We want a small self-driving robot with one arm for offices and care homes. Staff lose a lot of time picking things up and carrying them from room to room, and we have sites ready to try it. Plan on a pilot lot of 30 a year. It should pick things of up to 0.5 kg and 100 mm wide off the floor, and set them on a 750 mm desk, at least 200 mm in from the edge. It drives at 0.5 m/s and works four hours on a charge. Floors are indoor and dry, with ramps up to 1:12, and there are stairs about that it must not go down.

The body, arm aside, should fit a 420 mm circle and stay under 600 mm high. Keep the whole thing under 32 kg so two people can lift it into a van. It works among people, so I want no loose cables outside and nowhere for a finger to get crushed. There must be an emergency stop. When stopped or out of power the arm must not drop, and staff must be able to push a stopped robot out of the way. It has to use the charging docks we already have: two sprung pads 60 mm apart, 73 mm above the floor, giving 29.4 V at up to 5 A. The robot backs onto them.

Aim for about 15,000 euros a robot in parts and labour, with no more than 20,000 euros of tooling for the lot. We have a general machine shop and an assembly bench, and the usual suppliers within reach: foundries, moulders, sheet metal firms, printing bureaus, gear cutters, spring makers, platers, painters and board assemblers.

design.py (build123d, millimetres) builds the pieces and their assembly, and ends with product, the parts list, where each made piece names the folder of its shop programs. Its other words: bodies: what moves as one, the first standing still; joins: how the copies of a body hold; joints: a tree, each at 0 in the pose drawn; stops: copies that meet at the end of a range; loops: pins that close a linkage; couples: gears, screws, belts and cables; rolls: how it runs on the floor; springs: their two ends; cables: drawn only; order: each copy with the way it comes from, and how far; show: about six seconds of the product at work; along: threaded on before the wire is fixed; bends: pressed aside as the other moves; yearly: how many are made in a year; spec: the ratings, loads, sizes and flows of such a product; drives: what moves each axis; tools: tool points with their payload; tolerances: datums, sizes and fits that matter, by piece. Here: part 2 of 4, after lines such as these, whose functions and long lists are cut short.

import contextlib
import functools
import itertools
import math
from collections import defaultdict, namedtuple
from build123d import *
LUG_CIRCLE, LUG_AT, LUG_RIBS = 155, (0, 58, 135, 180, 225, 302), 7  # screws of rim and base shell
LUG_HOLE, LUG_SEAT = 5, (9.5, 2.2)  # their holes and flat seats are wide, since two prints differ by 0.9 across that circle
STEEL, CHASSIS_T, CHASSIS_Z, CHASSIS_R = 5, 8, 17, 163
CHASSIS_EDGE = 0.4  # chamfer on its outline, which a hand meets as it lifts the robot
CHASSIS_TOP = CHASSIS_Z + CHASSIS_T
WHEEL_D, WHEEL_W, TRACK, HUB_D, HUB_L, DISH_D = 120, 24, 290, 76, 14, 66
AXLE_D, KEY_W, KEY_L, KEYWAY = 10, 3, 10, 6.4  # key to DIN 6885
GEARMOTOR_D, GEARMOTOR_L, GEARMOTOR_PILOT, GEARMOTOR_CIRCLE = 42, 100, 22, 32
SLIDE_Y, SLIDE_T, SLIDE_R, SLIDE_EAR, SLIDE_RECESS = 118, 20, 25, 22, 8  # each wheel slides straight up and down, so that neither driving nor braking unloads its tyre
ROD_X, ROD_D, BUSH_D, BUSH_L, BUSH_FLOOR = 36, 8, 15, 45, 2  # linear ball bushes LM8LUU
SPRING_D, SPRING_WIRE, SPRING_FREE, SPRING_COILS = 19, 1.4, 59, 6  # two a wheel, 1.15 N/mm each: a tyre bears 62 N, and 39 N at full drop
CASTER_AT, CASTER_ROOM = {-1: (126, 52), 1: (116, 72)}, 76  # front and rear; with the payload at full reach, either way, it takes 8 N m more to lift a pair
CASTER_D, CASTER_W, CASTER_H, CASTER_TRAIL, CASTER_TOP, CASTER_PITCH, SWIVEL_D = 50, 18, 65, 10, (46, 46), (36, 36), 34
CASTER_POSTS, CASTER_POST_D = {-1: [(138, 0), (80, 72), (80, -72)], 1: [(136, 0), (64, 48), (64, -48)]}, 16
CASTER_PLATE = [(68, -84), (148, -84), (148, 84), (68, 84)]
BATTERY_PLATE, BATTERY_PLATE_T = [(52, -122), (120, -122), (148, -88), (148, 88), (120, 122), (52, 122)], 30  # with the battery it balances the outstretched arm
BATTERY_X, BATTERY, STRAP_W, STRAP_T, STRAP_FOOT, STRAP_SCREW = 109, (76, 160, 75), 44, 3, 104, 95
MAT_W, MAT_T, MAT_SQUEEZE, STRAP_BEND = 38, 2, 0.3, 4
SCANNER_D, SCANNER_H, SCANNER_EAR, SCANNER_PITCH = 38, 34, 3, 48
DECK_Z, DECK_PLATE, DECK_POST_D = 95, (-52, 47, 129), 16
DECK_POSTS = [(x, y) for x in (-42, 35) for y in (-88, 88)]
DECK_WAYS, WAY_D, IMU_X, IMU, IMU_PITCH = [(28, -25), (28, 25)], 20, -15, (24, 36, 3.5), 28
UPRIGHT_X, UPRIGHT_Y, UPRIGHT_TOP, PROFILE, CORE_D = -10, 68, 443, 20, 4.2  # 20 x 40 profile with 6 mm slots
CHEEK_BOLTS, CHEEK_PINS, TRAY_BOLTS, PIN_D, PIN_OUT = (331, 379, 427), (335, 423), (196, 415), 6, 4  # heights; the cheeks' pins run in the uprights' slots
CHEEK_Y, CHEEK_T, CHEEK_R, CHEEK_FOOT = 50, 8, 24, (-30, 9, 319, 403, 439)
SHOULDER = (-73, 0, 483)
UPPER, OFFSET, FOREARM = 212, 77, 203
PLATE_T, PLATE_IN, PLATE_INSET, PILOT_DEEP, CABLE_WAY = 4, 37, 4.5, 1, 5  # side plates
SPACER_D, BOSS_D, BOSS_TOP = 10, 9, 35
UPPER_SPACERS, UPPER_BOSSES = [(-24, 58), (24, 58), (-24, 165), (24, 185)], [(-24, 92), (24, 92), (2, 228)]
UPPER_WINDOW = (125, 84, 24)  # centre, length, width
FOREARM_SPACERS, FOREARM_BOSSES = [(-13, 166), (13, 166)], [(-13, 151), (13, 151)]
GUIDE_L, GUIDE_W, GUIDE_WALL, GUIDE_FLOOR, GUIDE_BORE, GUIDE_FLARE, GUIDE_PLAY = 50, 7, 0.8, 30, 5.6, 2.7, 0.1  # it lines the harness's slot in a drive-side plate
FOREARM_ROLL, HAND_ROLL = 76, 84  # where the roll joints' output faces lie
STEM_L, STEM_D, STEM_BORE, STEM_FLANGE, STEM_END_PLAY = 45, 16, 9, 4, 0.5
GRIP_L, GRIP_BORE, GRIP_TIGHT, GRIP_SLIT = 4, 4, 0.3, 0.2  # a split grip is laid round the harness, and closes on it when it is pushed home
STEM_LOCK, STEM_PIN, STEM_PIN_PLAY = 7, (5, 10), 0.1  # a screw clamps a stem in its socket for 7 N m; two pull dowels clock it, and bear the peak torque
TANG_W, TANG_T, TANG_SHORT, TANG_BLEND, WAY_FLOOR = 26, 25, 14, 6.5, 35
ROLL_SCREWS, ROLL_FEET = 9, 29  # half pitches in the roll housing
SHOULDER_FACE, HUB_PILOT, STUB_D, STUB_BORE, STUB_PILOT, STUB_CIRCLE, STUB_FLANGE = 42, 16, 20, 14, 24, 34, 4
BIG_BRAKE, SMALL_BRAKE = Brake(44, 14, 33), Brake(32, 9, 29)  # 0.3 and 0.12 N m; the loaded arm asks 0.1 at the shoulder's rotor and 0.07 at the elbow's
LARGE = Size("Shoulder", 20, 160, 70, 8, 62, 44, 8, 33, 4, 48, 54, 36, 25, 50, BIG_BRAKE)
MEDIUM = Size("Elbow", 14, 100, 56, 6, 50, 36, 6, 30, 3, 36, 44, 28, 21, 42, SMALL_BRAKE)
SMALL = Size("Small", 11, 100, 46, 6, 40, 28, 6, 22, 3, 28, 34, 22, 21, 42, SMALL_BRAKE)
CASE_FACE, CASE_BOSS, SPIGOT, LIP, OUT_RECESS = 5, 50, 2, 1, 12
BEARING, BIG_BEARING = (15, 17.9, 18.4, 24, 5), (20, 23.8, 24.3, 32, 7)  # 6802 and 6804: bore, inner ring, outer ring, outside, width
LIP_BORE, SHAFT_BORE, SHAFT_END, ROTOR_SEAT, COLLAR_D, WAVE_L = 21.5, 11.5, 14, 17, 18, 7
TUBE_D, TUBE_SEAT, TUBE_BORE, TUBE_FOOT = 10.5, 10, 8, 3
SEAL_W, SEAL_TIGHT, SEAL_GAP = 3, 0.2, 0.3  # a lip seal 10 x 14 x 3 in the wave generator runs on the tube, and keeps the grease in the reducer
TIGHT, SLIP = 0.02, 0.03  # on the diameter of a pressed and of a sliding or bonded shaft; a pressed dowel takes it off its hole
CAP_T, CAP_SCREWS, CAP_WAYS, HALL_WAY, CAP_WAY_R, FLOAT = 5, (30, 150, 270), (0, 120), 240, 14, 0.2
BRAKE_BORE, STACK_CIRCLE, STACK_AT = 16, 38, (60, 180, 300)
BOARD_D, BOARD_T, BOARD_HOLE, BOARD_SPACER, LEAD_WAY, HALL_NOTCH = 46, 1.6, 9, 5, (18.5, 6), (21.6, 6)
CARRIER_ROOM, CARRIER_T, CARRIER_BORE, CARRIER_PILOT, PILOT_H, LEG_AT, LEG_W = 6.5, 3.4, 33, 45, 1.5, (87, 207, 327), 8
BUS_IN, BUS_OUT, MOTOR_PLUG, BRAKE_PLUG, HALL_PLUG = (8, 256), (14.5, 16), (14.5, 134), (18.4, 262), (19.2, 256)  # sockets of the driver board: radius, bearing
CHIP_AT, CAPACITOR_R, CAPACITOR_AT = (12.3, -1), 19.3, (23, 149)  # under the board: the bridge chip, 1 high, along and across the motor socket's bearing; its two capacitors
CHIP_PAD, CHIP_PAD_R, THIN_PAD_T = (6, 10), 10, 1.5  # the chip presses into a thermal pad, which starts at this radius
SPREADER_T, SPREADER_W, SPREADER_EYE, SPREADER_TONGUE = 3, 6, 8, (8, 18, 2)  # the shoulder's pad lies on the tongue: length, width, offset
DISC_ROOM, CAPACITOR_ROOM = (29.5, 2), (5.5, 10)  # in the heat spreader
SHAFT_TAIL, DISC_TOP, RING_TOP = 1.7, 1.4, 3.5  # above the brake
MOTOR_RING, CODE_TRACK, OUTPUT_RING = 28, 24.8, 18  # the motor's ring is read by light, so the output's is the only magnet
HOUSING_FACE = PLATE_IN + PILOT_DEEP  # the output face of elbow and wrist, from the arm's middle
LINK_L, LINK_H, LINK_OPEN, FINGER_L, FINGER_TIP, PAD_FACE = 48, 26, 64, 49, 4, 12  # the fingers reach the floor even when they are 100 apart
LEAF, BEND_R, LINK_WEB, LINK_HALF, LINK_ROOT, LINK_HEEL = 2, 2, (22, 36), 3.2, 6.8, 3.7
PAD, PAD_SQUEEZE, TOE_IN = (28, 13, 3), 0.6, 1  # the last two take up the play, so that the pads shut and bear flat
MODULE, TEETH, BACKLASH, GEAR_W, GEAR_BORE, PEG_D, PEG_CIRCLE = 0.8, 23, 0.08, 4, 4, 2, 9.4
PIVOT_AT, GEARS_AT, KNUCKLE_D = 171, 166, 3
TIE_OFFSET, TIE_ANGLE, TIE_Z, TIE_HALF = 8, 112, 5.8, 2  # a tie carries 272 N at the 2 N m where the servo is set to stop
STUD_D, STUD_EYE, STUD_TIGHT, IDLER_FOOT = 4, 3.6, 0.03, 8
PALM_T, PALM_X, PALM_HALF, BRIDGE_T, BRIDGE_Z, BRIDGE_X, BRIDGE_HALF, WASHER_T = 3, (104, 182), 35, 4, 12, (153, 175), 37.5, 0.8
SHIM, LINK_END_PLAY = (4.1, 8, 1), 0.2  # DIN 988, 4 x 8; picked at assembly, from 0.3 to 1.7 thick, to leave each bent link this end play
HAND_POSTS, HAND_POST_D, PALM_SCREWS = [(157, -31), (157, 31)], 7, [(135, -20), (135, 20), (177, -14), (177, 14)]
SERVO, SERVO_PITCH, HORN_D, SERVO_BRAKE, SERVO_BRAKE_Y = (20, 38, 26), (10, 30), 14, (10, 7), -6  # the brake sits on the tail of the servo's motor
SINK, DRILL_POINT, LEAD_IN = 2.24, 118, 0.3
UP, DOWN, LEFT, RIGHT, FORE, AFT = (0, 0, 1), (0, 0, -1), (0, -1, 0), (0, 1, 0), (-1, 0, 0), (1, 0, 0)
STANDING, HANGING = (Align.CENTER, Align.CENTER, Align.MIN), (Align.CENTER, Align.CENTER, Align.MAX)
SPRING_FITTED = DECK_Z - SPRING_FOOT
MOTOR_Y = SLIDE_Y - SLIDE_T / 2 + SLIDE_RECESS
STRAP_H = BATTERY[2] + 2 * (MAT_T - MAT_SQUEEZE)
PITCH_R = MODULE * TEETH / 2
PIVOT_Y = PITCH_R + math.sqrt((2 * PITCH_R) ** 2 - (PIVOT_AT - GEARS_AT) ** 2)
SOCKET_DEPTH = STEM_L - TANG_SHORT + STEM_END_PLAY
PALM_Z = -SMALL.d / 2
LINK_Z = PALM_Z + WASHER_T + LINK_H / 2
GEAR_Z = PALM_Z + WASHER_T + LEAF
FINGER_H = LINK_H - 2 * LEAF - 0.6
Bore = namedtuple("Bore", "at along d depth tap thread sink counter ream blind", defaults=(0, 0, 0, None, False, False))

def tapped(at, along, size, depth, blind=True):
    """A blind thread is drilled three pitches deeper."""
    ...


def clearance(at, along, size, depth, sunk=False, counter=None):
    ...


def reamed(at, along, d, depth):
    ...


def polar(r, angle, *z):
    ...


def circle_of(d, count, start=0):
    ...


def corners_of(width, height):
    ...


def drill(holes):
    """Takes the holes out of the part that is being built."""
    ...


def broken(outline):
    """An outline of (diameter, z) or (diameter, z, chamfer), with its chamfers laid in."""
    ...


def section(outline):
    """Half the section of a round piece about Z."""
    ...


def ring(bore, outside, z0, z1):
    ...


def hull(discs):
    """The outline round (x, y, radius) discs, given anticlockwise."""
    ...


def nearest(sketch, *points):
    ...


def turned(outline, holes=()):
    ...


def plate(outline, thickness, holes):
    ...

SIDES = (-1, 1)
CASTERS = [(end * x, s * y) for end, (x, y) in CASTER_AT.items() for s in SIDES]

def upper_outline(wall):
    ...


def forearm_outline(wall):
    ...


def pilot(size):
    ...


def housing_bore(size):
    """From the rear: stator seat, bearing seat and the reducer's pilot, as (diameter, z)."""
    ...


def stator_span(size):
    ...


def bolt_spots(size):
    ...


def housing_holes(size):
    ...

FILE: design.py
def bore_housing(size):
    revolve(section([(0, size.rear + 1), (size.stator + 2 * LEAD_IN, size.rear + 1), *broken([(size.d, size.rear), *housing_bore(size), (size.d, size.front)])[1:-1], (pilot(size) + 2 * LEAD_IN, size.front - 1), (0, size.front - 1)]), Axis.Z, mode=Mode.SUBTRACT)
    drill(housing_holes(size))


SHOULDER_HOUSING = [(LARGE.d, LARGE.front, 0.5), (LARGE.d, LARGE.rear, 0.5), *housing_bore(LARGE)]


def make_shoulder_housing():
    return turned(SHOULDER_HOUSING, housing_holes(LARGE))


def tang_outline(size, roll):
    with BuildSketch() as outline:
        Circle(size.d / 2)
        Rectangle(roll - TANG_SHORT, TANG_W, align=(Align.MIN, Align.CENTER))
        fillet(nearest(outline, (size.d / 2, TANG_W / 2), (size.d / 2, -TANG_W / 2)), TANG_BLEND)
    return outline.sketch


def stem_lock(roll):
    """One hole right through for both dowels, and the screw's hole, in the housing's coordinates."""
    x = roll - STEM_L + STEM_LOCK
    return [reamed((x, TANG_W / 2, HOUSING_FACE), LEFT, STEM_PIN[0] - TIGHT, TANG_W), clearance((x, 0, HOUSING_FACE - TANG_T / 2), UP, 4, (TANG_T - STEM_BORE) / 2, counter=(8, 2.2))]


def tang_housing(size, roll):
    """The motor housing of a pitch joint, with the socket for the next joint's stem."""
    low, high = HOUSING_FACE - TANG_T / 2, HOUSING_FACE + TANG_T / 2
    with BuildPart() as housing:
        extrude(Plane.XY.offset(low) * tang_outline(size, roll), TANG_T, dir=UP)
        with Locations((size.d / 2 + 0.5, 0, size.rear)):
            Box(2 * size.d, 2 * size.d, TANG_T, align=(Align.MAX, Align.CENTER, Align.MIN), mode=Mode.SUBTRACT)
        revolve(ring(0, size.d, size.front, low), Axis.Z)
        bore_housing(size)
        with Locations(Plane((roll - TANG_SHORT, 0, HOUSING_FACE), z_dir=FORE)):
            Cylinder(STEM_D / 2, SOCKET_DEPTH, align=STANDING, mode=Mode.SUBTRACT)
            Cone(STEM_D / 2 + LEAD_IN, STEM_D / 2, LEAD_IN, align=STANDING, mode=Mode.SUBTRACT)
        with BuildSketch(Plane.XY.offset(WAY_FLOOR)):
            SlotCenterPoint(((size.stator / 2 - CABLE_WAY + roll - STEM_L) / 2, 0), (roll - STEM_L, 0), CABLE_WAY)
        extrude(amount=high - WAY_FLOOR, mode=Mode.SUBTRACT)
        drill(stem_lock(roll))
    return housing.part


def make_elbow_housing():
    return tang_housing(MEDIUM, FOREARM_ROLL)


def make_wrist_housing():
    return tang_housing(SMALL, HAND_ROLL)


ROLL_MIDDLE = (SMALL.front + SMALL.rear) / 2
ROLL_HOLES = [tapped((s * PLATE_IN, k * ROLL_SCREWS, ROLL_MIDDLE), (-s, 0, 0), 4, 7) for s in (-1, 1) for k in (-1, 1)]
ROLL_HOLES += [tapped((s * ROLL_FEET, SMALL.d / 2, ROLL_MIDDLE), LEFT, 4, 6) for s in (-1, 1)]


def roll_outline():
    with BuildSketch() as outline:
        RectangleRounded(2 * PLATE_IN, SMALL.d, 3)
    return outline.sketch


def make_roll_housing():
    with BuildPart() as housing:
        extrude(Plane.XY.offset(SMALL.front) * roll_outline(), SMALL.rear - SMALL.front)
        bore_housing(SMALL)
        drill(ROLL_HOLES)
    return housing.part


def cap_outline(size):
    """Z is 0 at the housing's rear face. The front bearing locates the shaft; this one floats. A step centres the bearing carrier."""
    seat, step = BEARING[4] - 1 + FLOAT, CAP_T - PILOT_H - FLOAT
    rim = [(size.d, CAP_T, LEAD_IN)] if size is LARGE else [(size.d, step), (CARRIER_PILOT - SLIP, step), (CARRIER_PILOT - SLIP, CAP_T, LEAD_IN)]
    return [(size.stator - SLIP, -SPIGOT, LEAD_IN), (size.stator - SLIP, 0), (size.d, 0, LEAD_IN), *rim, (LIP_BORE, CAP_T), (LIP_BORE, seat), (BEARING[3], seat), (BEARING[3], -SPIGOT, LEAD_IN)]


def cap_holes(size):
    screws = [clearance(polar(size.circle / 2, a, CAP_T), DOWN, 3, CAP_T, counter=(6, PILOT_H + FLOAT) if size is MEDIUM else None) for a in CAP_SCREWS]
    return screws + [tapped(polar(STACK_CIRCLE / 2, a, CAP_T), DOWN, 3, CAP_T + SPIGOT, blind=False) for a in STACK_AT + LEG_AT * (size is not LARGE)]


def end_cap(size):
    with BuildPart() as cap:
        revolve(section(cap_outline(size)), Axis.Z)
        with BuildSketch(Plane.XY.offset(-SPIGOT)):
            with Locations(*[Rot(0, 0, a) * Pos(CAP_WAY_R + size.d / 2, 0) for a in (*CAP_WAYS, HALL_WAY)]):
                SlotOverall(size.d, CABLE_WAY)
        extrude(amount=CAP_T + SPIGOT, mode=Mode.SUBTRACT)
        drill(cap_holes(size))
    return cap.part


def make_shoulder_end_cap():
    return end_cap(LARGE)


def make_elbow_end_cap():
    return end_cap(MEDIUM)


def make_small_end_cap():
    return end_cap(SMALL)


def brake_top(size):
    return size.rear + CAP_T + size.brake.t


def seal_foot(size):
    """The seal lies ahead of the shaft's nose, and clear of the cup's floor."""
    return max(CUP_FLOOR + 0.5, size.front + 1 - WAVE_L - SEAL_GAP - SEAL_W)


def shaft_outline(size):
    """Seats for wave generator, bearing, rotor, bearing, brake hub and encoder ring; Z is 0 at the output face."""
    nose, collar, back, tail = seal_foot(size) + SEAL_W + SEAL_GAP, stator_span(size)[0], size.rear - 1, brake_top(size) + SHAFT_TAIL
    end, journal, seat = SHAFT_END + TIGHT, BEARING[0] + TIGHT / 2, ROTOR_SEAT + TIGHT
    return [
        (end, nose, LEAD_IN), (end, size.front + 1), (journal, size.front + 1, 0.2), (journal, collar - 1), (COLLAR_D, collar - 1), (COLLAR_D, collar), (seat, collar), (seat, back, 0.2),
        (journal, back), (journal, size.rear + CAP_T + 1, 0.2), (end, size.rear + CAP_T + 1), (end, tail, LEAD_IN), (SHAFT_BORE, tail), (SHAFT_BORE, nose),
    ]


def make_shoulder_rotor_shaft():
    return turned(shaft_outline(LARGE))


def make_rotor_shaft():
    return turned(shaft_outline(SMALL))


def tube_outline(size):
    """The ground end passes the seal and is pressed down to a step in the reducer's output; the output's encoder ring is bonded on the other."""
    foot, head, top = seal_foot(size) + SEAL_W + 1.5, brake_top(size) + SHAFT_TAIL - 1, brake_top(size) + RING_TOP
    return [
        (TUBE_SEAT + TIGHT, TUBE_FOOT, LEAD_IN), (TUBE_SEAT + TIGHT, foot), (TUBE_D, foot), (TUBE_D, head), (TUBE_SEAT - SLIP, head), (TUBE_SEAT - SLIP, top, 0.2),
        (TUBE_BORE, top, LEAD_IN), (TUBE_BORE, TUBE_FOOT, LEAD_IN),
    ]


def make_shoulder_cable_tube():
    return turned(tube_outline(LARGE))


def make_cable_tube():
    return turned(tube_outline(SMALL))


RACE = (7, 10)  # where the crossed rollers run
CUP_FLOOR = RACE[1] + 3


def reducer_case(size):
    """Circular spline and the outer ring of the crossed roller bearing."""
    run, end, boss = size.output + 0.2, size.front + SPIGOT - 0.2, CASE_FACE - 2 * (size is LARGE)
    face = [(run, boss), (CASE_BOSS - SLIP, boss), (CASE_BOSS - SLIP, CASE_FACE)] if size is LARGE else [(run, boss)]
    outline = [*face, (size.d, CASE_FACE, LEAD_IN), (size.d, size.front), (pilot(size) - SLIP, size.front), (pilot(size) - SLIP, end), (size.cup + 0.2, end), (size.cup + 0.2, size.front + 1 - WAVE_L)]
    outline += [(size.cup + 2, size.front + 1 - WAVE_L), (size.cup + 2, RACE[1] + 1.5), (run, RACE[1] + 1.5), (run, RACE[1] + 0.1), (run + 4, RACE[1] + 0.1), (run + 4, RACE[0] - 0.1), (run, RACE[0] - 0.1)]
    return turned(outline, [clearance((x, y, CASE_FACE), UP, 3, size.front - CASE_FACE) for x, y in bolt_spots(size)])


def output_threads(size):
    return [tapped((x, y, 0), UP, size.out_screw, 9.5, blind=False) for x, y in circle_of(size.out_circle, size.out_bolts)]


def reducer_output(size):
    """Output flange, inner ring and flexspline cup."""
    foot = RACE[1] + 2
    outline = [(OUT_RECESS, 0), (size.output - SLIP, 0, LEAD_IN), (size.output - SLIP, RACE[0]), (size.output + 4, RACE[0]), (size.output + 4, RACE[1]), (size.output - SLIP, RACE[1]), (size.output - SLIP, foot)]
    outline += [(size.cup, foot), (size.cup, size.front + 1), (size.cup - 1, size.front + 1), (size.cup - 1, CUP_FLOOR), (TUBE_SEAT, CUP_FLOOR), (TUBE_SEAT, TUBE_FOOT), (STEM_BORE, TUBE_FOOT), (STEM_BORE, SPIGOT), (OUT_RECESS, SPIGOT)]
    return turned(outline, output_threads(size))


def wave_generator(size):
    """Its hub reaches into the cup, and holds the seal."""
    hub, low, high = seal_foot(size), size.front + 1 - WAVE_L, size.front + 1
    return turned([(SHAFT_END, hub, LEAD_IN), (COLLAR_D, hub), (COLLAR_D, low), (size.cup - 1.2, low), (size.cup - 1.2, high), (SHAFT_END, high, LEAD_IN)])


def make_shaft_seal():
    """Its lip points to the grease, at Z = 0."""
    outside, lip = SHAFT_END + SEAL_TIGHT, TUBE_SEAT - SEAL_TIGHT
    return turned([(outside, 0), (outside, SEAL_W, LEAD_IN), (lip + 1, SEAL_W), (lip, 0.8), (lip + 0.6, 0.3), (lip + 1.2, 0.3), (lip + 2, SEAL_W - 1), (outside - 1.6, SEAL_W - 1), (outside - 1.6, 0)])


def stator(size):  # iron and windings as one ring
    z0, z1 = stator_span(size)
    return turned([(size.rotor + 0.6, z0), (size.stator - SLIP, z0, LEAD_IN), (size.stator - SLIP, z1), (size.rotor + 0.6, z1)])


def rotor(size):
    z0, z1 = stator_span(size)
    return turned([(ROTOR_SEAT, z0, LEAD_IN), (size.rotor, z0), (size.rotor, z1), (ROTOR_SEAT, z1)])


def sleeve(bore, outside, width):
    return turned([(bore, 0), (outside, 0), (outside, width), (bore, width)])


def inner_ring(sizes):
    bore, outside, _, _, width = sizes
    return turned([(bore, 0, LEAD_IN), (outside, 0), (outside, width), (bore, width, LEAD_IN)])


def outer_ring(sizes):
    _, _, bore, outside, width = sizes
    return turned([(bore, 0), (outside, 0, LEAD_IN), (outside, width, LEAD_IN), (bore, width)])


def brake_body(brake):
    """Coil, springs, armature and plate. The small one is screwed down by three ears, the big one through its rim."""
    with BuildPart() as body:
        with BuildSketch():
            Circle(brake.d / 2)
            if brake.d < STACK_CIRCLE:
                with Locations(*[Rot(0, 0, a) * Pos(STACK_CIRCLE / 2 - 2, 0) for a in STACK_AT]):
                    SlotCenterToCenter(4, 7)
            Circle(BRAKE_BORE / 2, mode=Mode.SUBTRACT)
        extrude(amount=brake.t)
        revolve(ring(0, brake.disc + 1, 1.8, 3.4), Axis.Z, mode=Mode.SUBTRACT)
        drill([clearance(polar(STACK_CIRCLE / 2, a, 0), UP, 3, brake.t) for a in STACK_AT])
    return body.part


def brake_disc(brake):
    hub, top = BRAKE_BORE - 0.4, brake.t + 0.3
    return turned([(SHAFT_END, 1, LEAD_IN), (hub, 1), (hub, 2), (brake.disc, 2), (brake.disc, 3.2), (hub, 3.2), (hub, top), (SHAFT_END, top)])


def make_motor_encoder_ring():
    """A non-magnetic disc with a reflecting code track, 2 mm under its sensor. It stops on the brake's hub; Z is 0 on the brake."""
    bore = SHAFT_END + TIGHT + SLIP
    return turned([(bore, 0.3), (MOTOR_RING, 0.3), (MOTOR_RING, DISC_TOP), (bore, DISC_TOP)])


def make_output_encoder_ring():
    foot, lip = SHAFT_TAIL + 0.3, RING_TOP + 0.8
    return turned([(TUBE_SEAT, foot), (OUTPUT_RING, foot), (OUTPUT_RING, RING_TOP), (OUT_RECESS, RING_TOP), (OUT_RECESS, lip), (TUBE_BORE, lip), (TUBE_BORE, RING_TOP), (TUBE_SEAT, RING_TOP)])


DRIVER_HOLES = [Bore(polar(STACK_CIRCLE / 2, a, BOARD_T), DOWN, 3.2, BOARD_T) for a in STACK_AT]


def make_driver_board():
    """Its rim is notched for the carrier's legs, and for the leads that pass down to the motor and the next joint."""
    with BuildSketch() as outline:
        Circle(BOARD_D / 2)
        Circle(BOARD_HOLE / 2, mode=Mode.SUBTRACT)
        for angles, (r, width) in ((LEG_AT, (CARRIER_BORE / 2 - 1, LEG_W + 1)), (CAP_WAYS, LEAD_WAY), (HALL_PLUG[1:], HALL_NOTCH)):
            with Locations(*[Rot(0, 0, a) * Pos(r, 0) for a in angles]):
                RectangleRounded(BOARD_D / 2, width, 1, align=(Align.MIN, Align.CENTER), mode=Mode.SUBTRACT)
    return plate(outline.sketch, BOARD_T, DRIVER_HOLES)


SPREADER_HOLES = [clearance(polar(STACK_CIRCLE / 2, a, SPREADER_T), DOWN, 3, SPREADER_T) for a in STACK_AT[:2]]
TONGUE_AT = Rot(0, 0, MOTOR_PLUG[1]) * Pos(CHIP_PAD_R, 0)
CHIP_PAD_AT = TONGUE_AT * Pos(CHIP_PAD[0] / 2, CHIP_AT[1])


def spreader_outline():
    length, width, offset = SPREADER_TONGUE
    with BuildSketch() as outline:
        with BuildLine() as band:
            CenterArc((0, 0), STACK_CIRCLE / 2, STACK_AT[0], STACK_AT[1] - STACK_AT[0])
        SlotArc(band.wire(), SPREADER_W)
        with Locations(*[h.at[:2] for h in SPREADER_HOLES]):
            Circle(SPREADER_EYE / 2)
        with Locations(TONGUE_AT * Pos(0, offset)):
            RectangleRounded(length, width, 1, align=(Align.MIN, Align.CENTER))
        with Locations(Rot(0, 0, CAPACITOR_AT[1]) * Pos(CAPACITOR_R - CAPACITOR_ROOM[0] / 2, 0)):
            RectangleRounded(BOARD_D / 2, CAPACITOR_ROOM[1], 1, align=(Align.MIN, Align.CENTER), mode=Mode.SUBTRACT)
    return outline.sketch


def make_heat_spreader():
    """Two of the board's screws clamp it on the shoulder's brake. Its tongue reaches over the code disc to the bridge chip."""
    return plate(spreader_outline(), SPREADER_T, [*SPREADER_HOLES, Bore((0, 0, 0), UP, *DISC_ROOM)])


def thermal_pad(thickness):
    with BuildPart() as pad:
        Box(*CHIP_PAD, thickness, align=STANDING)
    return pad.part


def split_grip(hole, length, collar=0):
    """A rubber bush with a slit down one side."""
    outside = hole + GRIP_TIGHT
    head = [(hole + 2, length), (hole + 2, length + collar)] if collar else []
    with BuildPart() as grip:
        revolve(section([(GRIP_BORE, 0, LEAD_IN), (outside, 0, LEAD_IN), (outside, length), *head, (GRIP_BORE, length + collar, LEAD_IN)]), Axis.Z)
        Box(outside, GRIP_SLIT, length + collar, align=(Align.MIN, Align.CENTER, Align.MIN), mode=Mode.SUBTRACT)
    return grip.part


LEG_H = SMALL_BRAKE.t + BOARD_SPACER + BOARD_T + CARRIER_ROOM
CARRIER_TOP, JOURNAL_Z = LEG_H + CARRIER_T, LEG_H + CARRIER_T + 1
CARRIER = [
    (CARRIER_PILOT + 2, -PILOT_H), (CARRIER_PILOT + 2, 2), (BOARD_D, 2), (BOARD_D, CARRIER_TOP, LEAD_IN), (BEARING[1] - 0.4, CARRIER_TOP), (BEARING[1] - 0.4, JOURNAL_Z),
    (BEARING[0] + TIGHT / 2, JOURNAL_Z), (BEARING[0] + TIGHT / 2, JOURNAL_Z + BEARING[4], LEAD_IN), (TUBE_SEAT, JOURNAL_Z + BEARING[4]), (TUBE_SEAT, LEG_H),
    (CARRIER_BORE, LEG_H), (CARRIER_BORE, 0), (CARRIER_PILOT, 0), (CARRIER_PILOT, -PILOT_H, 0.2),
]
CARRIER_HOLES = [clearance(polar(STACK_CIRCLE / 2, a, CARRIER_TOP), DOWN, 3, CARRIER_TOP, sunk=True) for a in LEG_AT]


def leg_outlines():
    with BuildSketch() as legs:
        with Locations(*[Rot(0, 0, a) * Pos(CARRIER_BORE / 2 - 1, 0) for a in LEG_AT]):
            Rectangle((CARRIER_PILOT - CARRIER_BORE) / 2 + 3, LEG_W, align=(Align.MIN, Align.CENTER))
    return legs.sketch


def make_bearing_carrier():
    """A cup, milled away to three legs that pass the board. They stand on the end cap, at Z = 0, and their lips centre on its step."""
    with BuildPart() as carrier:
        revolve(section(CARRIER), Axis.Z)
        with BuildSketch(Plane.XY.offset(-PILOT_H)):
            Circle(CARRIER_PILOT)
            add(leg_outlines(), mode=Mode.SUBTRACT)
        extrude(amount=PILOT_H + LEG_H, mode=Mode.SUBTRACT)
        drill(CARRIER_HOLES)
    return carrier.part


STEM = [(STEM_D - SLIP, -STEM_L, 0.5), (STEM_D - SLIP, -STEM_FLANGE), (SMALL.output, -STEM_FLANGE, 0.2), (SMALL.output, 0, 0.2), (OUT_RECESS - SLIP, 0), (OUT_RECESS - SLIP, SPIGOT - 0.5, LEAD_IN), (STEM_BORE, SPIGOT - 0.5), (STEM_BORE, -STEM_L, 0.5)]
STEM_BOLTS = [clearance((x, y, -STEM_FLANGE), UP, 3, STEM_FLANGE) for x, y in circle_of(SMALL.out_circle, SMALL.out_bolts)]
STEM_HOLES = [reamed((0, STEM_D / 2, STEM_LOCK - STEM_L), LEFT, STEM_PIN[0] + STEM_PIN_PLAY, STEM_D), tapped((STEM_D / 2, 0, STEM_LOCK - STEM_L), FORE, 4, 4.5, blind=False)]


def make_roll_stem():
    return turned(STEM, STEM_BOLTS + STEM_HOLES)


HUB_T = CHEEK_Y - SHOULDER_FACE
HUB_GRIP_L = HUB_T + 2 * SPIGOT  # it lines the whole bore
SHOULDER_HUB = [(HUB_PILOT - SLIP, -HUB_T - SPIGOT, LEAD_IN), (HUB_PILOT - SLIP, -HUB_T), (LARGE.output, -HUB_T, LEAD_IN), (LARGE.output, 0, LEAD_IN), (OUT_RECESS - SLIP, 0), (OUT_RECESS - SLIP, SPIGOT - 0.5, LEAD_IN), (STEM_BORE, SPIGOT - 0.5), (STEM_BORE, -HUB_T - SPIGOT, 1.5)]
HUB_HOLES = [clearance((x, y, 0), DOWN, 4, HUB_T) for x, y in circle_of(LARGE.out_circle, LARGE.out_bolts)]


def make_shoulder_hub():
    return turned(SHOULDER_HUB, HUB_HOLES)


STUB_SHOULDER = CHEEK_Y - PLATE_IN - PLATE_T
STUB = [
    (STUB_PILOT - SLIP, 1 - PLATE_T, LEAD_IN), (STUB_PILOT - SLIP, 0), (LARGE.output, 0, LEAD_IN), (LARGE.output, STUB_FLANGE, LEAD_IN), (STUB_D + 3, STUB_FLANGE), (STUB_D + 3, STUB_SHOULDER),
    (STUB_D + TIGHT / 2, STUB_SHOULDER), (STUB_D + TIGHT / 2, STUB_SHOULDER + BIG_BEARING[4], 0.5), (STUB_BORE, STUB_SHOULDER + BIG_BEARING[4]), (STUB_BORE, 1 - PLATE_T),
]
STUB_HOLES = [clearance((x, y, STUB_FLANGE), DOWN, 4, STUB_FLANGE, sunk=True) for x, y in circle_of(STUB_CIRCLE, 4, 45)]


def make_stub_axle():
    return turned(STUB, STUB_HOLES)


# ================================================================ Frames of the arm. A plate's Z runs from right to left.
def post_outline(d, length):
    return [(0, 0), (d, 0, LEAD_IN), (d, length, LEAD_IN), (0, length)]


def post_holes(length, size):
    return [tapped((0, 0, 0), UP, size, 2.5 * size), tapped((0, 0, length), DOWN, size, 2.5 * size)]


def make_arm_spacer():
    return turned(post_outline(SPACER_D, 2 * PLATE_IN), post_holes(2 * PLATE_IN, 4))


def outer_screws(spots, size, right):
    return [clearance((x, y, 0 if right else PLATE_T), UP if right else DOWN, size, PLATE_T, sunk=True) for x, y in spots]


def output_screws(size, axis, turn):
    """Into a pitch joint's output flange. The one toward the cable slot is left out where the flange is small."""
    spots = circle_of(size.out_circle, size.out_bolts, turn)[size is SMALL :]
    return outer_screws([(axis[0] + x, axis[1] + y) for x, y in spots], size.out_screw, True)


def side_outline(outline, bosses, rounds, slots):
    with BuildSketch() as side:
        add(outline(PLATE_INSET))
        with Locations(*bosses):
            Circle(BOSS_D / 2 + 0.25, mode=Mode.SUBTRACT)
        for centre, d in rounds:
            with Locations(centre):
                Circle(d / 2, mode=Mode.SUBTRACT)
        for a, b, width in slots:
            SlotCenterPoint(((a[0] + b[0]) / 2, (a[1] + b[1]) / 2), b, width, mode=Mode.SUBTRACT)
    return side.sketch


ELBOW_AXIS, WRIST_AXIS = (-OFFSET, UPPER), (0, FOREARM)
WINDOW = ((0, UPPER_WINDOW[0] - UPPER_WINDOW[1] / 2), (0, UPPER_WINDOW[0] + UPPER_WINDOW[1] / 2), UPPER_WINDOW[2])
ROLL_SPOTS = [(k * ROLL_SCREWS, FOREARM_ROLL + ROLL_MIDDLE) for k in (-1, 1)]
UPPER_RIGHT_HOLES = outer_screws(bolt_spots(LARGE), 3, True), outer_screws(UPPER_SPACERS, 4, True), output_screws(MEDIUM, ELBOW_AXIS, 30)
UPPER_LEFT_HOLES = outer_screws(UPPER_SPACERS, 4, False), [tapped((x, y, PLATE_T), DOWN, 4, PLATE_T, blind=False) for x, y, _ in (h.at for h in STUB_HOLES)]
UPPER_LEFT_SEATS = [reamed((0, 0, PLATE_T), DOWN, STUB_PILOT, PLATE_T), reamed((*ELBOW_AXIS, PLATE_T), DOWN, BEARING[3], PLATE_T)]  # H7: in the left plates and the left cheek the bearings float
CASE_SEAT = reamed((0, 0, PLATE_T), DOWN, CASE_BOSS, PLATE_T)
FOREARM_RIGHT_HOLES = outer_screws(ROLL_SPOTS, 4, True), outer_screws(FOREARM_SPACERS, 4, True), output_screws(SMALL, WRIST_AXIS, -90)
FOREARM_LEFT_HOLES = outer_screws(ROLL_SPOTS + FOREARM_SPACERS, 4, False), [reamed((*WRIST_AXIS, PLATE_T), DOWN, BEARING[3], PLATE_T)]


def right_upper_outline():
    return side_outline(upper_outline, UPPER_BOSSES, [(ELBOW_AXIS, OUT_RECESS)], [WINDOW, (ELBOW_AXIS, (GUIDE_L - OFFSET, UPPER), GUIDE_W + 2 * GUIDE_PLAY)])


def left_upper_outline():
    return side_outline(upper_outline, UPPER_BOSSES, [], [WINDOW])


def right_forearm_outline():
    return side_outline(forearm_outline, FOREARM_BOSSES, [(WRIST_AXIS, OUT_RECESS)], [(WRIST_AXIS, (0, FOREARM - GUIDE_L), GUIDE_W + 2 * GUIDE_PLAY)])


def left_forearm_outline():
    return side_outline(forearm_outline, FOREARM_BOSSES, [], [])


def recess(axis, size):
    return Bore((*axis, PLATE_T), DOWN, size.output, PILOT_DEEP)


def make_right_upper_arm_plate():
    return plate(right_upper_outline(), PLATE_T, [*sum(UPPER_RIGHT_HOLES, []), recess(ELBOW_AXIS, MEDIUM), CASE_SEAT])


def make_left_upper_arm_plate():
    return plate(left_upper_outline(), PLATE_T, sum(UPPER_LEFT_HOLES, UPPER_LEFT_SEATS))


def make_right_forearm_plate():
    return plate(right_forearm_outline(), PLATE_T, [*sum(FOREARM_RIGHT_HOLES, []), recess(WRIST_AXIS, SMALL)])


def make_left_forearm_plate():
    return plate(left_forearm_outline(), PLATE_T, sum(FOREARM_LEFT_HOLES, []))


def make_cable_guide():
    """A channel along X whose floor keeps the harness off the reducer's screw heads, with a bush in the output's recess. Z is 0 at the output face."""
    back, way = PILOT_DEEP - PLATE_T, GUIDE_W - 2 * GUIDE_WALL
    with BuildPart() as guide:
        with BuildSketch():
            SlotCenterPoint((GUIDE_L / 2, 0), (GUIDE_L, 0), GUIDE_W)
        extrude(amount=back)
        revolve(section([(0, back), (OUT_RECESS - 2 * GUIDE_PLAY, back), (OUT_RECESS - 2 * GUIDE_PLAY, SPIGOT - GUIDE_PLAY, LEAD_IN), (0, SPIGOT - GUIDE_PLAY)]), Axis.Z)
        with BuildSketch(Plane.XY.offset(-GUIDE_WALL)):
            SlotCenterPoint((GUIDE_L / 2, 0), (GUIDE_L, 0), way)
        extrude(amount=back, mode=Mode.SUBTRACT)
        # The harness comes in through the floor beyond the drum, and turns into the bush over a saddle
        with BuildSketch():
            SlotCenterPoint(((GUIDE_FLOOR + way / 2 + GUIDE_L) / 2, 0), (GUIDE_L, 0), way)
            RectangleRounded(GUIDE_BORE, way, GUIDE_WALL)
        extrude(amount=PLATE_T, both=True, mode=Mode.SUBTRACT)
        with BuildSketch(Plane.XZ):
            with Locations((0, -GUIDE_WALL)):
                Rectangle(GUIDE_BORE / 2 + GUIDE_FLARE, GUIDE_FLARE, align=Align.MIN)
            with Locations((GUIDE_BORE / 2 + GUIDE_FLARE, GUIDE_FLARE - GUIDE_WALL)):
                Circle(GUIDE_FLARE, mode=Mode.SUBTRACT)
        extrude(amount=way / 2, both=True, mode=Mode.SUBTRACT)
    return guide.part

def cheek_outline():
    """About the shoulder axis."""
    front, back, bottom, waist, top = CHEEK_FOOT
    x, z = SHOULDER[0], SHOULDER[2]
    with BuildSketch() as outline:
        add(hull([(0, 0, CHEEK_R), (front - x + 3, waist - z, 3), (back - x - 3, waist - z, 3), (back - x - 3, top - z - 3, 3)]))
        with Locations((front - x, bottom - z)):
            RectangleRounded(back - front, top - bottom, 3, align=Align.MIN)
    return outline.sketch


CHEEK_THREADS = [tapped((UPRIGHT_X - SHOULDER[0], z - SHOULDER[2], 0), UP, 5, CHEEK_T, blind=False) for z in CHEEK_BOLTS]
CHEEK_SCREWS = [clearance((x, y, 0), UP, 4, CHEEK_T, counter=(8, 4)) for x, y in circle_of(LARGE.out_circle, LARGE.out_bolts)]
CHEEK_PILOT = reamed((0, 0, 0), UP, HUB_PILOT, CHEEK_T)
CHEEK_SEAT = reamed((0, 0, 0), UP, BIG_BEARING[3], CHEEK_T)
CHEEK_DOWELS = [reamed((UPRIGHT_X - PROFILE / 2 - SHOULDER[0], z - SHOULDER[2], 0), UP, PIN_D - TIGHT, CHEEK_T) for z in CHEEK_PINS]


def make_right_cheek():
    return plate(cheek_outline(), CHEEK_T, [*CHEEK_THREADS, *CHEEK_DOWELS, *CHEEK_SCREWS, CHEEK_PILOT])


def make_left_cheek():
    return plate(cheek_outline(), CHEEK_T, [*CHEEK_THREADS, *CHEEK_DOWELS, CHEEK_SEAT])


# ================================================================ Gripper
PIVOTS = [(PIVOT_AT, s * PIVOT_Y) for s in (-1, 1)]
TIE_STEP = polar(TIE_OFFSET, TIE_ANGLE)
TIE_PIVOTS = [(PIVOT_AT + TIE_STEP[0], s * (PIVOT_Y + TIE_STEP[1])) for s in (-1, 1)]
PEGS = circle_of(PEG_CIRCLE, 2)
SERVO_SPOTS = [(GEARS_AT + x, y) for x, y in corners_of(*SERVO_PITCH)]
PALM_FEET = [clearance((HAND_ROLL + ROLL_MIDDLE, s * ROLL_FEET, 0), UP, 4, PALM_T, sunk=True) for s in (-1, 1)]
PALM_POSTS = [clearance((x, y, 0), UP, 3, PALM_T, sunk=True) for x, y in HAND_POSTS]
PALM_HOLES = PALM_FEET + PALM_POSTS + [tapped((x, y, 0), UP, 3, PALM_T, blind=False) for x, y in PALM_SCREWS]
PALM_HOLES += [reamed((GEARS_AT, -PITCH_R, PALM_T), DOWN, IDLER_FOOT, PALM_T)]
BRIDGE_SCREWS = [clearance((x, y, BRIDGE_T), DOWN, 3, BRIDGE_T, sunk=True) for x, y in HAND_POSTS + SERVO_SPOTS]
BRIDGE_HOLES = BRIDGE_SCREWS + [reamed((x, y, 0), UP, STUD_D, BRIDGE_T) for x, y in TIE_PIVOTS]
BRIDGE_HOLES += [Bore((GEARS_AT, SERVO_BRAKE_Y, 0), UP, SERVO_BRAKE[0] + 0.5, BRIDGE_T)]
# The pivots' holes are drilled and reamed through both plates, screwed to their posts, and the bridge's are then eased. The two stay a marked pair.
PALM_PIVOTS = [reamed((x, y, PALM_T), DOWN, GEAR_BORE - TIGHT, PALM_T) for x, y in PIVOTS]
BRIDGE_PIVOTS = [reamed((x, y, BRIDGE_T), DOWN, GEAR_BORE + 0.02, BRIDGE_T) for x, y in PIVOTS]


def strip_outline(span, half):
    with BuildSketch() as outline:
        with Locations((sum(span) / 2, 0)):
            RectangleRounded(span[1] - span[0], 2 * half, 3)
    return outline.sketch


def make_palm_plate():
    return plate(strip_outline(PALM_X, PALM_HALF), PALM_T, PALM_HOLES + PALM_PIVOTS)


def make_bridge_plate():
    return plate(strip_outline(BRIDGE_X, BRIDGE_HALF), BRIDGE_T, BRIDGE_HOLES + BRIDGE_PIVOTS)


def make_hand_post():
    return turned(post_outline(HAND_POST_D, BRIDGE_Z - PALM_Z), post_holes(BRIDGE_Z - PALM_Z, 3))


GEAR_HOLES = [Bore((x, y, GEAR_W), DOWN, PEG_D, GEAR_W) for x, y in PEGS]  # for spring pins to ISO 8752
GEAR_BLANK = [(2 * (PITCH_R + MODULE), 0), (2 * (PITCH_R + MODULE), GEAR_W), (GEAR_BORE + 0.05, GEAR_W, 0.2), (GEAR_BORE + 0.05, 0, 0.2)]


def make_finger_gear():
    base, tip, root = PITCH_R * math.cos(math.radians(20)), PITCH_R + MODULE, PITCH_R - 1.25 * MODULE
    involute = lambda r: math.degrees(math.sqrt((r / base) ** 2 - 1) - math.acos(base / r))
    half = lambda r: 90 / TEETH - math.degrees(BACKLASH / 2 / PITCH_R) + involute(PITCH_R) - involute(r)
    radii = [base + (tip - base) * k / 4 for k in range(5)]
    with BuildPart() as gear:
        with BuildSketch():
            with BuildLine():
                for a in (360 * k / TEETH for k in range(TEETH)):
                    for s in (-1, 1):
                        Line(polar(root, a + s * half(base)), polar(base, a + s * half(base)))
                        Spline(*[polar(r, a + s * half(r)) for r in radii])
                    ThreePointArc(polar(tip, a - half(tip)), polar(tip, a), polar(tip, a + half(tip)))
                    ThreePointArc(polar(root, a + half(base)), polar(root, a + 180 / TEETH), polar(root, a + 360 / TEETH - half(base)))
            make_face()
        extrude(amount=GEAR_W)
        revolve(section(GEAR_BLANK[2:] + [(2 * tip + 1, 0), (2 * tip + 1, GEAR_W)]), Axis.Z, mode=Mode.INTERSECT)
        drill(GEAR_HOLES)
    return gear.part


def channel(cheek, span, heel, way, height, holes):
    """Sheet bent to a U: two cheeks that end at y = heel, and between them, over span, a web beyond that edge."""
    reach = BEND_R + LEAF
    with BuildPart() as bent:
        with BuildSketch(Plane.YZ.offset(span[0])):
            with Locations((heel - way, 0)):
                RectangleRounded(2 * reach + 2, height, reach)
                RectangleRounded(2 * BEND_R + 2, height - 2 * LEAF, BEND_R, mode=Mode.SUBTRACT)
            with Locations((heel - way * height / 2, 0)):
                Rectangle(height, 2 * height, mode=Mode.SUBTRACT)
        extrude(amount=span[1] - span[0])
        for z in (-height / 2, height / 2 - LEAF):
            extrude(Plane.XY.offset(z) * cheek, LEAF, dir=UP)
        drill(holes)
    return bent.part


def link_cheek():
    with BuildSketch() as cheek:
        add(hull([(0, 0, LINK_ROOT), (2 * LINK_ROOT, 0, LINK_HALF)]))
        SlotCenterPoint((LINK_L / 2, 0), (LINK_L, 0), 2 * LINK_HALF)
        with Locations((LINK_WEB[0], 0)):
            Rectangle(LINK_WEB[1] - LINK_WEB[0], LINK_HEEL, align=Align.MIN)
    return cheek.sketch


LINK_HOLES = [reamed((x, 0, LINK_H / 2), DOWN, d + 0.05, LINK_H) for x, d in ((0, GEAR_BORE), (LINK_L, KNUCKLE_D))]
LINK_HOLES += [Bore((x, y, s * LINK_H / 2), (0, 0, -s), PEG_D, LEAF) for x, y in PEGS for s in (-1, 1)]


def make_finger_link():
    return channel(link_cheek(), LINK_WEB, LINK_HEEL, 1, LINK_H, LINK_HOLES)


FINGER_WEB, FINGER_EYE = (KNUCKLE_D, FINGER_L), polar(TIE_OFFSET, TIE_ANGLE + TOE_IN)
FINGER_HEEL = PAD[2] + LEAF + BEND_R - PAD_FACE


def finger_cheek():
    with BuildSketch() as cheek:
        add(hull([(0, 0, LINK_HALF), (2 * KNUCKLE_D, -1, LINK_HALF), (*FINGER_EYE, STUD_EYE)]))
        Polygon((FINGER_WEB[0], FINGER_HEEL), (FINGER_L, FINGER_HEEL), (FINGER_L, FINGER_HEEL + FINGER_TIP), (FINGER_WEB[0], LINK_HALF), align=None)
    return cheek.sketch


FINGER_HOLES = [reamed((0, 0, FINGER_H / 2), DOWN, KNUCKLE_D - TIGHT, FINGER_H), reamed((*FINGER_EYE, FINGER_H / 2), DOWN, STUD_D, FINGER_H)]


def make_finger():
    return channel(finger_cheek(), FINGER_WEB, FINGER_HEEL, -1, FINGER_H, FINGER_HOLES)


def pad_outline():
    with BuildSketch() as outline:
        RectangleRounded(*PAD[:2], 2)
    return outline.sketch


def make_finger_pad():
    with BuildPart() as pad:
        extrude(pad_outline(), PAD[2])
    return pad.part


TIE_HOLES = [reamed((x, 0, LEAF), DOWN, KNUCKLE_D + 0.05, LEAF) for x in (0, LINK_L)]


def tie_outline():
    with BuildSketch() as outline:
        Rectangle(LINK_L, 2 * TIE_HALF, align=(Align.MIN, Align.CENTER))
        with Locations((0, 0), (LINK_L, 0)):
            Circle(LINK_HALF)
    return outline.sketch


def make_tie_link():
    return plate(tie_outline(), LEAF, TIE_HOLES)


CLIP_T, CLIP_PLAY = 0.6, 0.1  # DIN 6799


def clip_end(d, groove, width):
    """A journal from z = 0 for a piece of that width, with the groove for an E-clip beyond it."""
    z = width + CLIP_PLAY
    return [(d, 0), (d, z), (groove, z), (groove, z + CLIP_T + 0.05), (d, z + CLIP_T + 0.05), (d, z + CLIP_T + 0.9, 0.1), (0, z + CLIP_T + 0.9)]


FINGER_TOP = LINK_Z + FINGER_H / 2
FINGER_STUD = [(0, FINGER_TOP - FINGER_H - TIE_Z), (STUD_D + STUD_TIGHT, FINGER_TOP - FINGER_H - TIE_Z, LEAD_IN), (STUD_D + STUD_TIGHT, FINGER_TOP - TIE_Z), (4.8, FINGER_TOP - TIE_Z), (4.8, 0), *clip_end(KNUCKLE_D, 2.3, LEAF)]
BRIDGE_DROP = BRIDGE_Z - TIE_Z - LEAF
BRIDGE_STUD = [(0, -BRIDGE_DROP - BRIDGE_T), (STUD_D + STUD_TIGHT, -BRIDGE_DROP - BRIDGE_T, LEAD_IN), (STUD_D + STUD_TIGHT, -BRIDGE_DROP), (5.5, -BRIDGE_DROP), (5.5, 0), *clip_end(KNUCKLE_D, 2.3, LEAF)]
IDLER_STUD = [(0, PALM_Z - PALM_T - GEAR_Z), (IDLER_FOOT + STUD_TIGHT, PALM_Z - PALM_T - GEAR_Z, LEAD_IN), (IDLER_FOOT + STUD_TIGHT, PALM_Z - GEAR_Z), (11, PALM_Z - GEAR_Z), (11, 0), *clip_end(GEAR_BORE, 3.2, GEAR_W)]
SLEEVE_Z = LINK_Z + LINK_H / 2 + LINK_END_PLAY / 2
SLEEVE_L = BRIDGE_Z - LINK_END_PLAY / 2 - SHIM[2] - SLEEVE_Z
SLEEVE = [(6, 0), (6, SLEEVE_L), (GEAR_BORE + 0.1, SLEEVE_L), (GEAR_BORE + 0.1, 0)]


def make_finger_stud():
    return turned(FINGER_STUD)


def make_bridge_stud():
    return turned(BRIDGE_STUD)


def make_idler_stud():
    return turned(IDLER_STUD)


def make_link_sleeve():
    return turned(SLEEVE)


SERVO_THREADS = [tapped((x, y, 0), DOWN, 3, 7, blind=False) for x, y in corners_of(*SERVO_PITCH)]
HORN_T = BRIDGE_Z - SERVO[2] - GEAR_Z - GEAR_W
HORN_THREAD = tapped((0, 0, -GEAR_W + 0.2), UP, 2.5, 7.5, blind=False)


def make_servo_case():
    with BuildPart() as case:
        Box(*SERVO, align=HANGING)
        fillet(case.edges().filter_by(Axis.Z), 2)
        with Locations((0, SERVO_BRAKE_Y)):
            Cylinder(SERVO_BRAKE[0] / 2, SERVO_BRAKE[1], align=STANDING)
        drill(SERVO_THREADS + [Bore((0, PITCH_R, -SERVO[2]), UP, 6.1, 8.1)])
    return case.part


def make_servo_horn():
    """Z is 0 where the gear bears on it."""
    outline = [(0, 0.2 - GEAR_W), (GEAR_BORE, 0.2 - GEAR_W), (GEAR_BORE, 0), (HORN_D, 0), (HORN_D, HORN_T - 0.1), (6, HORN_T - 0.1), (6, HORN_T + 8), (0, HORN_T + 8)]
    return turned(outline, [HORN_THREAD] + [Bore((x, y, 0), UP, PEG_D, HORN_T) for x, y in PEGS])


# ================================================================ Chassis, wheels and frame
CHASSIS_LUGS = [Bore(polar(LUG_CIRCLE, a, 0), UP, LUG_HOLE, CHASSIS_T) for a in LUG_AT]
CHASSIS_POSTS = [clearance((x, y, 0), UP, 6, CHASSIS_T) for x, y in DECK_POSTS]
RODS = {s: [(k * ROD_X, s * SLIDE_Y) for k in SIDES] for s in SIDES}
CHASSIS_RODS = {s: [clearance((x, y, 0), UP, 4, CHASSIS_T) for x, y in RODS[s]] for s in SIDES}
CHASSIS_CASTERS = {end: [clearance((end * x, y, 0), UP, 5, CHASSIS_T) for x, y in CASTER_POSTS[end]] for end in SIDES}
CHASSIS_HOLES = CHASSIS_LUGS + CHASSIS_POSTS + [h for s in SIDES for h in CHASSIS_RODS[s] + CHASSIS_CASTERS[s]]


def chassis_outline():
    with BuildSketch() as outline:
        Circle(CHASSIS_R)
        for x, y in CASTERS:
            SlotCenterPoint((2 * x, 2 * y), (x, y), CASTER_ROOM, mode=Mode.SUBTRACT)
        with Locations(*[(0, s * (TRACK / 2 + WHEEL_W / 2)) for s in SIDES]):
            RectangleRounded(WHEEL_D - 2, 2 * WHEEL_W + 6, 4, mode=Mode.SUBTRACT)
    return outline.sketch


def make_chassis():
    with BuildPart() as chassis:
        extrude(chassis_outline(), CHASSIS_T, dir=UP)
        chamfer(chassis.edges().filter_by(Plane.XY), CHASSIS_EDGE)
        drill(CHASSIS_HOLES)
    return chassis.part


def polygon_outline(corners, radius):
    with BuildSketch() as outline:
        Polygon(*corners, align=None)
        fillet(outline.vertices(), radius)
    return outline.sketch


def caster_spots(end):
    return [(CASTER_AT[end][0] + x, s * CASTER_AT[end][1] + y, 0) for s in SIDES for x, y in corners_of(*CASTER_PITCH)]


CASTER_POST_HOLES = {end: [clearance((x, y, t), DOWN, 5, t, sunk=True) for x, y in CASTER_POSTS[end]] for end, t in ((-1, STEEL), (1, BATTERY_PLATE_T))}
CASTER_PLATE_HOLES = CASTER_POST_HOLES[-1] + [tapped(at, UP, 4, STEEL, blind=False) for at in caster_spots(-1)]
BATTERY_PLATE_HOLES = CASTER_POST_HOLES[1] + [tapped(at, UP, 4, 8) for at in caster_spots(1)] + [tapped((BATTERY_X, s * STRAP_SCREW, BATTERY_PLATE_T), DOWN, 4, 8) for s in SIDES]
CASTER_POST_L = CASTER_H - CHASSIS_TOP


def make_caster_plate():
    return plate(polygon_outline(CASTER_PLATE, 5), STEEL, CASTER_PLATE_HOLES)


def make_battery_plate():
    return plate(polygon_outline(BATTERY_PLATE, 10), BATTERY_PLATE_T, BATTERY_PLATE_HOLES)


def make_caster_post():
    return turned(post_outline(CASTER_POST_D, CASTER_POST_L), post_holes(CASTER_POST_L, 5))


CASTER_HOLES = [clearance((x, y, CASTER_H - 2), UP, 4, 2) for x, y in corners_of(*CASTER_PITCH)]
SWIVEL_Z = CASTER_H - 7


def make_caster_top():
    with BuildPart() as top:
        with BuildSketch(Plane.XY.offset(CASTER_H)):
            RectangleRounded(*CASTER_TOP, 4)
        extrude(amount=-2)
        revolve(section([(0, SWIVEL_Z - 4), (12, SWIVEL_Z - 4), (12, SWIVEL_Z - 3), (8, SWIVEL_Z - 3), (8, SWIVEL_Z + 0.1), (SWIVEL_D, SWIVEL_Z + 0.1, 1), (SWIVEL_D, CASTER_H - 2), (0, CASTER_H - 2)]), Axis.Z)
        drill(CASTER_HOLES)
    return top.part


def make_caster_fork():
    axle = (CASTER_TRAIL, CASTER_D / 2)
    with BuildPart() as swivel:
        revolve(ring(8.1, SWIVEL_D, SWIVEL_Z - 2.9, SWIVEL_Z), Axis.Z)
        for y in (CASTER_W / 2 + 2.5, -CASTER_W / 2 - 0.5):
            extrude(Plane.XZ.offset(-y) * hull([(*axle, 5), (8, SWIVEL_Z - 2, 1), (-8, SWIVEL_Z - 2, 1)]), 2, dir=LEFT)
        with Locations(Plane.XZ), Locations(axle):
            Cylinder(2.5, CASTER_W + 4)
    return swivel.part


def make_caster_wheel():
    with BuildPart() as wheel:
        Cylinder(CASTER_D / 2, CASTER_W)
        fillet(wheel.edges().filter_by(GeomType.CIRCLE), 3)
        Hole(2.55)
    return wheel.part


def slide_outline():
    """About the wheel's axis: a boss round the gearmotor, and an ear for each bush."""
    with BuildSketch() as outline:
        Circle(SLIDE_R)
        with Locations((0, -SLIDE_R)):
            Rectangle(2 * SLIDE_R, SLIDE_R, align=(Align.CENTER, Align.MIN))
            Rectangle(2 * ROD_X + SLIDE_T + 2, SLIDE_EAR, align=(Align.CENTER, Align.MIN))
    return outline.sketch


SLIDE_SCREWS = [clearance((x, y, 0), UP, 4, SLIDE_T) for x, y in circle_of(GEARMOTOR_CIRCLE, 4, 45)]
SLIDE_PILOT, MOTOR_ROOM = reamed((0, 0, SLIDE_T), DOWN, GEARMOTOR_PILOT, SLIDE_T), Bore((0, 0, SLIDE_T), DOWN, GEARMOTOR_D + 1, SLIDE_RECESS)
BUSH_SEATS = [Bore((k * ROD_X, SLIDE_EAR - SLIDE_R, SLIDE_T / 2), LEFT, ROD_D + 2, SLIDE_EAR, counter=(BUSH_D, SLIDE_EAR - BUSH_FLOOR)) for k in SIDES]


def make_wheel_slide():
    return plate(slide_outline(), SLIDE_T, [*SLIDE_SCREWS, SLIDE_PILOT, MOTOR_ROOM, *BUSH_SEATS])


ROD_THREADS = [tapped((0, 0, z), way, 4, 13, blind=False) for z, way in ((0, UP), (DECK_Z - CHASSIS_TOP, DOWN))]


def make_slide_rod():
    return turned(post_outline(ROD_D - SLIP, DECK_Z - CHASSIS_TOP), ROD_THREADS)


def make_wheel_spring():  # the room that the coil takes
    return sleeve(SPRING_D - 2 * SPRING_WIRE, SPRING_D, SPRING_FITTED)


HUB_AT = TRACK / 2 - WHEEL_W / 2 - MOTOR_Y  # from the gearmotor's face
GEARMOTOR_THREADS = [tapped((x, y, 0), DOWN, 4, 10, blind=False) for x, y in circle_of(GEARMOTOR_CIRCLE, 4, 45)]
AXLE_THREAD = tapped((0, 0, HUB_AT + HUB_L - 0.5), DOWN, 4, 11, blind=False)


def make_gearmotor():
    outline = [(0, -GEARMOTOR_L), (GEARMOTOR_D - 4, -GEARMOTOR_L, 1), (GEARMOTOR_D - 4, -40), (GEARMOTOR_D, -40), (GEARMOTOR_D, 0, 0.5), (GEARMOTOR_PILOT - SLIP, 0), (GEARMOTOR_PILOT - SLIP, 3, LEAD_IN), (AXLE_D + 3.1, 3), (AXLE_D + 3.1, -20), (0, -20)]
    return turned(outline, GEARMOTOR_THREADS)


def make_gearmotor_shaft():
    with BuildPart() as shaft:
        revolve(section([(0, -19.9), (AXLE_D + 3, -19.9), (AXLE_D + 3, HUB_AT), (AXLE_D - SLIP, HUB_AT), (AXLE_D - SLIP, AXLE_THREAD.at[2], 0.5), (0, AXLE_THREAD.at[2])]), Axis.Z)
        with Locations((KEYWAY - 0.2, 0, HUB_AT + 2)):
            Box(KEY_W, KEY_W, KEY_L, align=(Align.MAX, Align.CENTER, Align.MIN), mode=Mode.SUBTRACT)
        drill([AXLE_THREAD])
    return shaft.part


def make_key():
    with BuildPart() as key:
        Box(KEY_W, KEY_W - 0.02, KEY_L, align=(Align.MAX, Align.CENTER, Align.MIN))
    return key.part


WHEEL_HUB = [(HUB_D, 0, 0.5), (HUB_D, WHEEL_W, 0.5), (DISH_D, WHEEL_W, 0.5), (DISH_D, HUB_L), (AXLE_D, HUB_L, LEAD_IN), (AXLE_D, 0, LEAD_IN)]


def make_wheel_hub():
    with BuildPart() as hub:
        revolve(section(WHEEL_HUB), Axis.Z)
        Box(KEYWAY, KEY_W, HUB_L, align=(Align.MIN, Align.CENTER, Align.MIN), mode=Mode.SUBTRACT)
    return hub.part


def make_tyre():
    with BuildPart() as tyre:
        Cylinder(WHEEL_D / 2, WHEEL_W, align=STANDING)
        fillet(tyre.edges().filter_by(GeomType.CIRCLE), 3)
        Hole(HUB_D / 2 + 0.02)
    return tyre.part


def make_battery():
    with BuildPart() as pack:
        Box(*BATTERY, align=STANDING)
        fillet(pack.edges().filter_by(Axis.X).group_by(Axis.Z)[-1], STRAP_BEND + 1)
        with Locations(*[(s * (STRAP_W / 2 + 2.2), 0, BATTERY[2]) for s in SIDES]):
            Box(4, BATTERY[1] - 20, MAT_T + 2, align=STANDING)
    return pack.part


def mat_outline():
    with BuildSketch() as outline:
        RectangleRounded(MAT_W, BATTERY[1] - 12, 4)
    return outline.sketch


def make_battery_mat():
    with BuildPart() as mat:
        extrude(mat_outline(), MAT_T)
    return mat.part


STRAP_SIDE = BATTERY[1] / 2 + 0.3
STRAP_HOLES = [clearance((0, s * STRAP_SCREW, STRAP_T), DOWN, 4, STRAP_T) for s in SIDES]
STRAP_THREADS = [tapped((0, s * SCANNER_PITCH / 2, STRAP_H + STRAP_T), DOWN, 3, STRAP_T, blind=False) for s in SIDES]


def make_battery_strap():
    t, top = STRAP_T, STRAP_H
    with BuildPart() as strap:
        with BuildSketch(Plane.YZ) as hat:
            Polygon((0, top), (STRAP_SIDE, top), (STRAP_SIDE, 0), (STRAP_FOOT, 0), (STRAP_FOOT, t), (STRAP_SIDE + t, t), (STRAP_SIDE + t, top + t), (0, top + t), align=None)
            fillet(nearest(hat, (STRAP_SIDE, top), (STRAP_SIDE + t, t)), STRAP_BEND)
            fillet(nearest(hat, (STRAP_SIDE + t, top + t), (STRAP_SIDE, 0)), STRAP_BEND + t)
            mirror(about=Plane.YZ)
        extrude(amount=STRAP_W / 2, both=True)
        drill(STRAP_HOLES + STRAP_THREADS)
    return strap.part


SCANNER_HOLES = [clearance((0, s * SCANNER_PITCH / 2, SCANNER_EAR), DOWN, 3, SCANNER_EAR) for s in SIDES]


def make_laser_scanner():  # its head turns inside the cap
    with BuildPart() as scanner:
        with BuildSketch():
            SlotCenterToCenter(SCANNER_PITCH, 9, rotation=90)
        extrude(amount=SCANNER_EAR)
        revolve(section([(0, 0), (SCANNER_D, 0), (SCANNER_D, 21), (SCANNER_D - 3, 21), (SCANNER_D - 3, SCANNER_H, 2), (0, SCANNER_H)]), Axis.Z)
        drill(SCANNER_HOLES)
    return scanner.part


def make_deck_post():
    return turned(post_outline(DECK_POST_D, DECK_Z - CHASSIS_TOP), post_holes(DECK_Z - CHASSIS_TOP, 6))


CORES = [(UPRIGHT_X + k * PROFILE / 2, s * UPRIGHT_Y) for s in SIDES for k in SIDES]
DECK_POST_HOLES = [clearance((x, y, STEEL), DOWN, 6, STEEL) for x, y in DECK_POSTS]
DECK_CORE_HOLES = [clearance((x, y, 0), UP, 5, STEEL) for x, y in CORES]
DECK_ROD_HOLES = [clearance((x, y, STEEL), DOWN, 4, STEEL) for s in SIDES for x, y in RODS[s]]
DECK_HOLES = DECK_POST_HOLES + DECK_CORE_HOLES + DECK_ROD_HOLES + [tapped((IMU_X, s * IMU_PITCH / 2, STEEL), DOWN, 3, STEEL, blind=False) for s in SIDES]


def deck_outline():
    with BuildSketch() as outline:
        add(strip_outline(DECK_PLATE[:2], DECK_PLATE[2]))
        with Locations(*DECK_WAYS):
            Circle(WAY_D / 2, mode=Mode.SUBTRACT)
    return outline.sketch


def make_deck_plate():
    return plate(deck_outline(), STEEL, DECK_HOLES)


UPRIGHT_L = UPRIGHT_TOP - DECK_Z - STEEL
T_SLOT = [(-3.1, 0), (-3.1, 1.8), (-5.5, 1.8), (-5.5, 3.4), (-2.8, 6.1), (2.8, 6.1), (5.5, 3.4), (5.5, 1.8), (3.1, 1.8), (3.1, 0)]  # across, deep
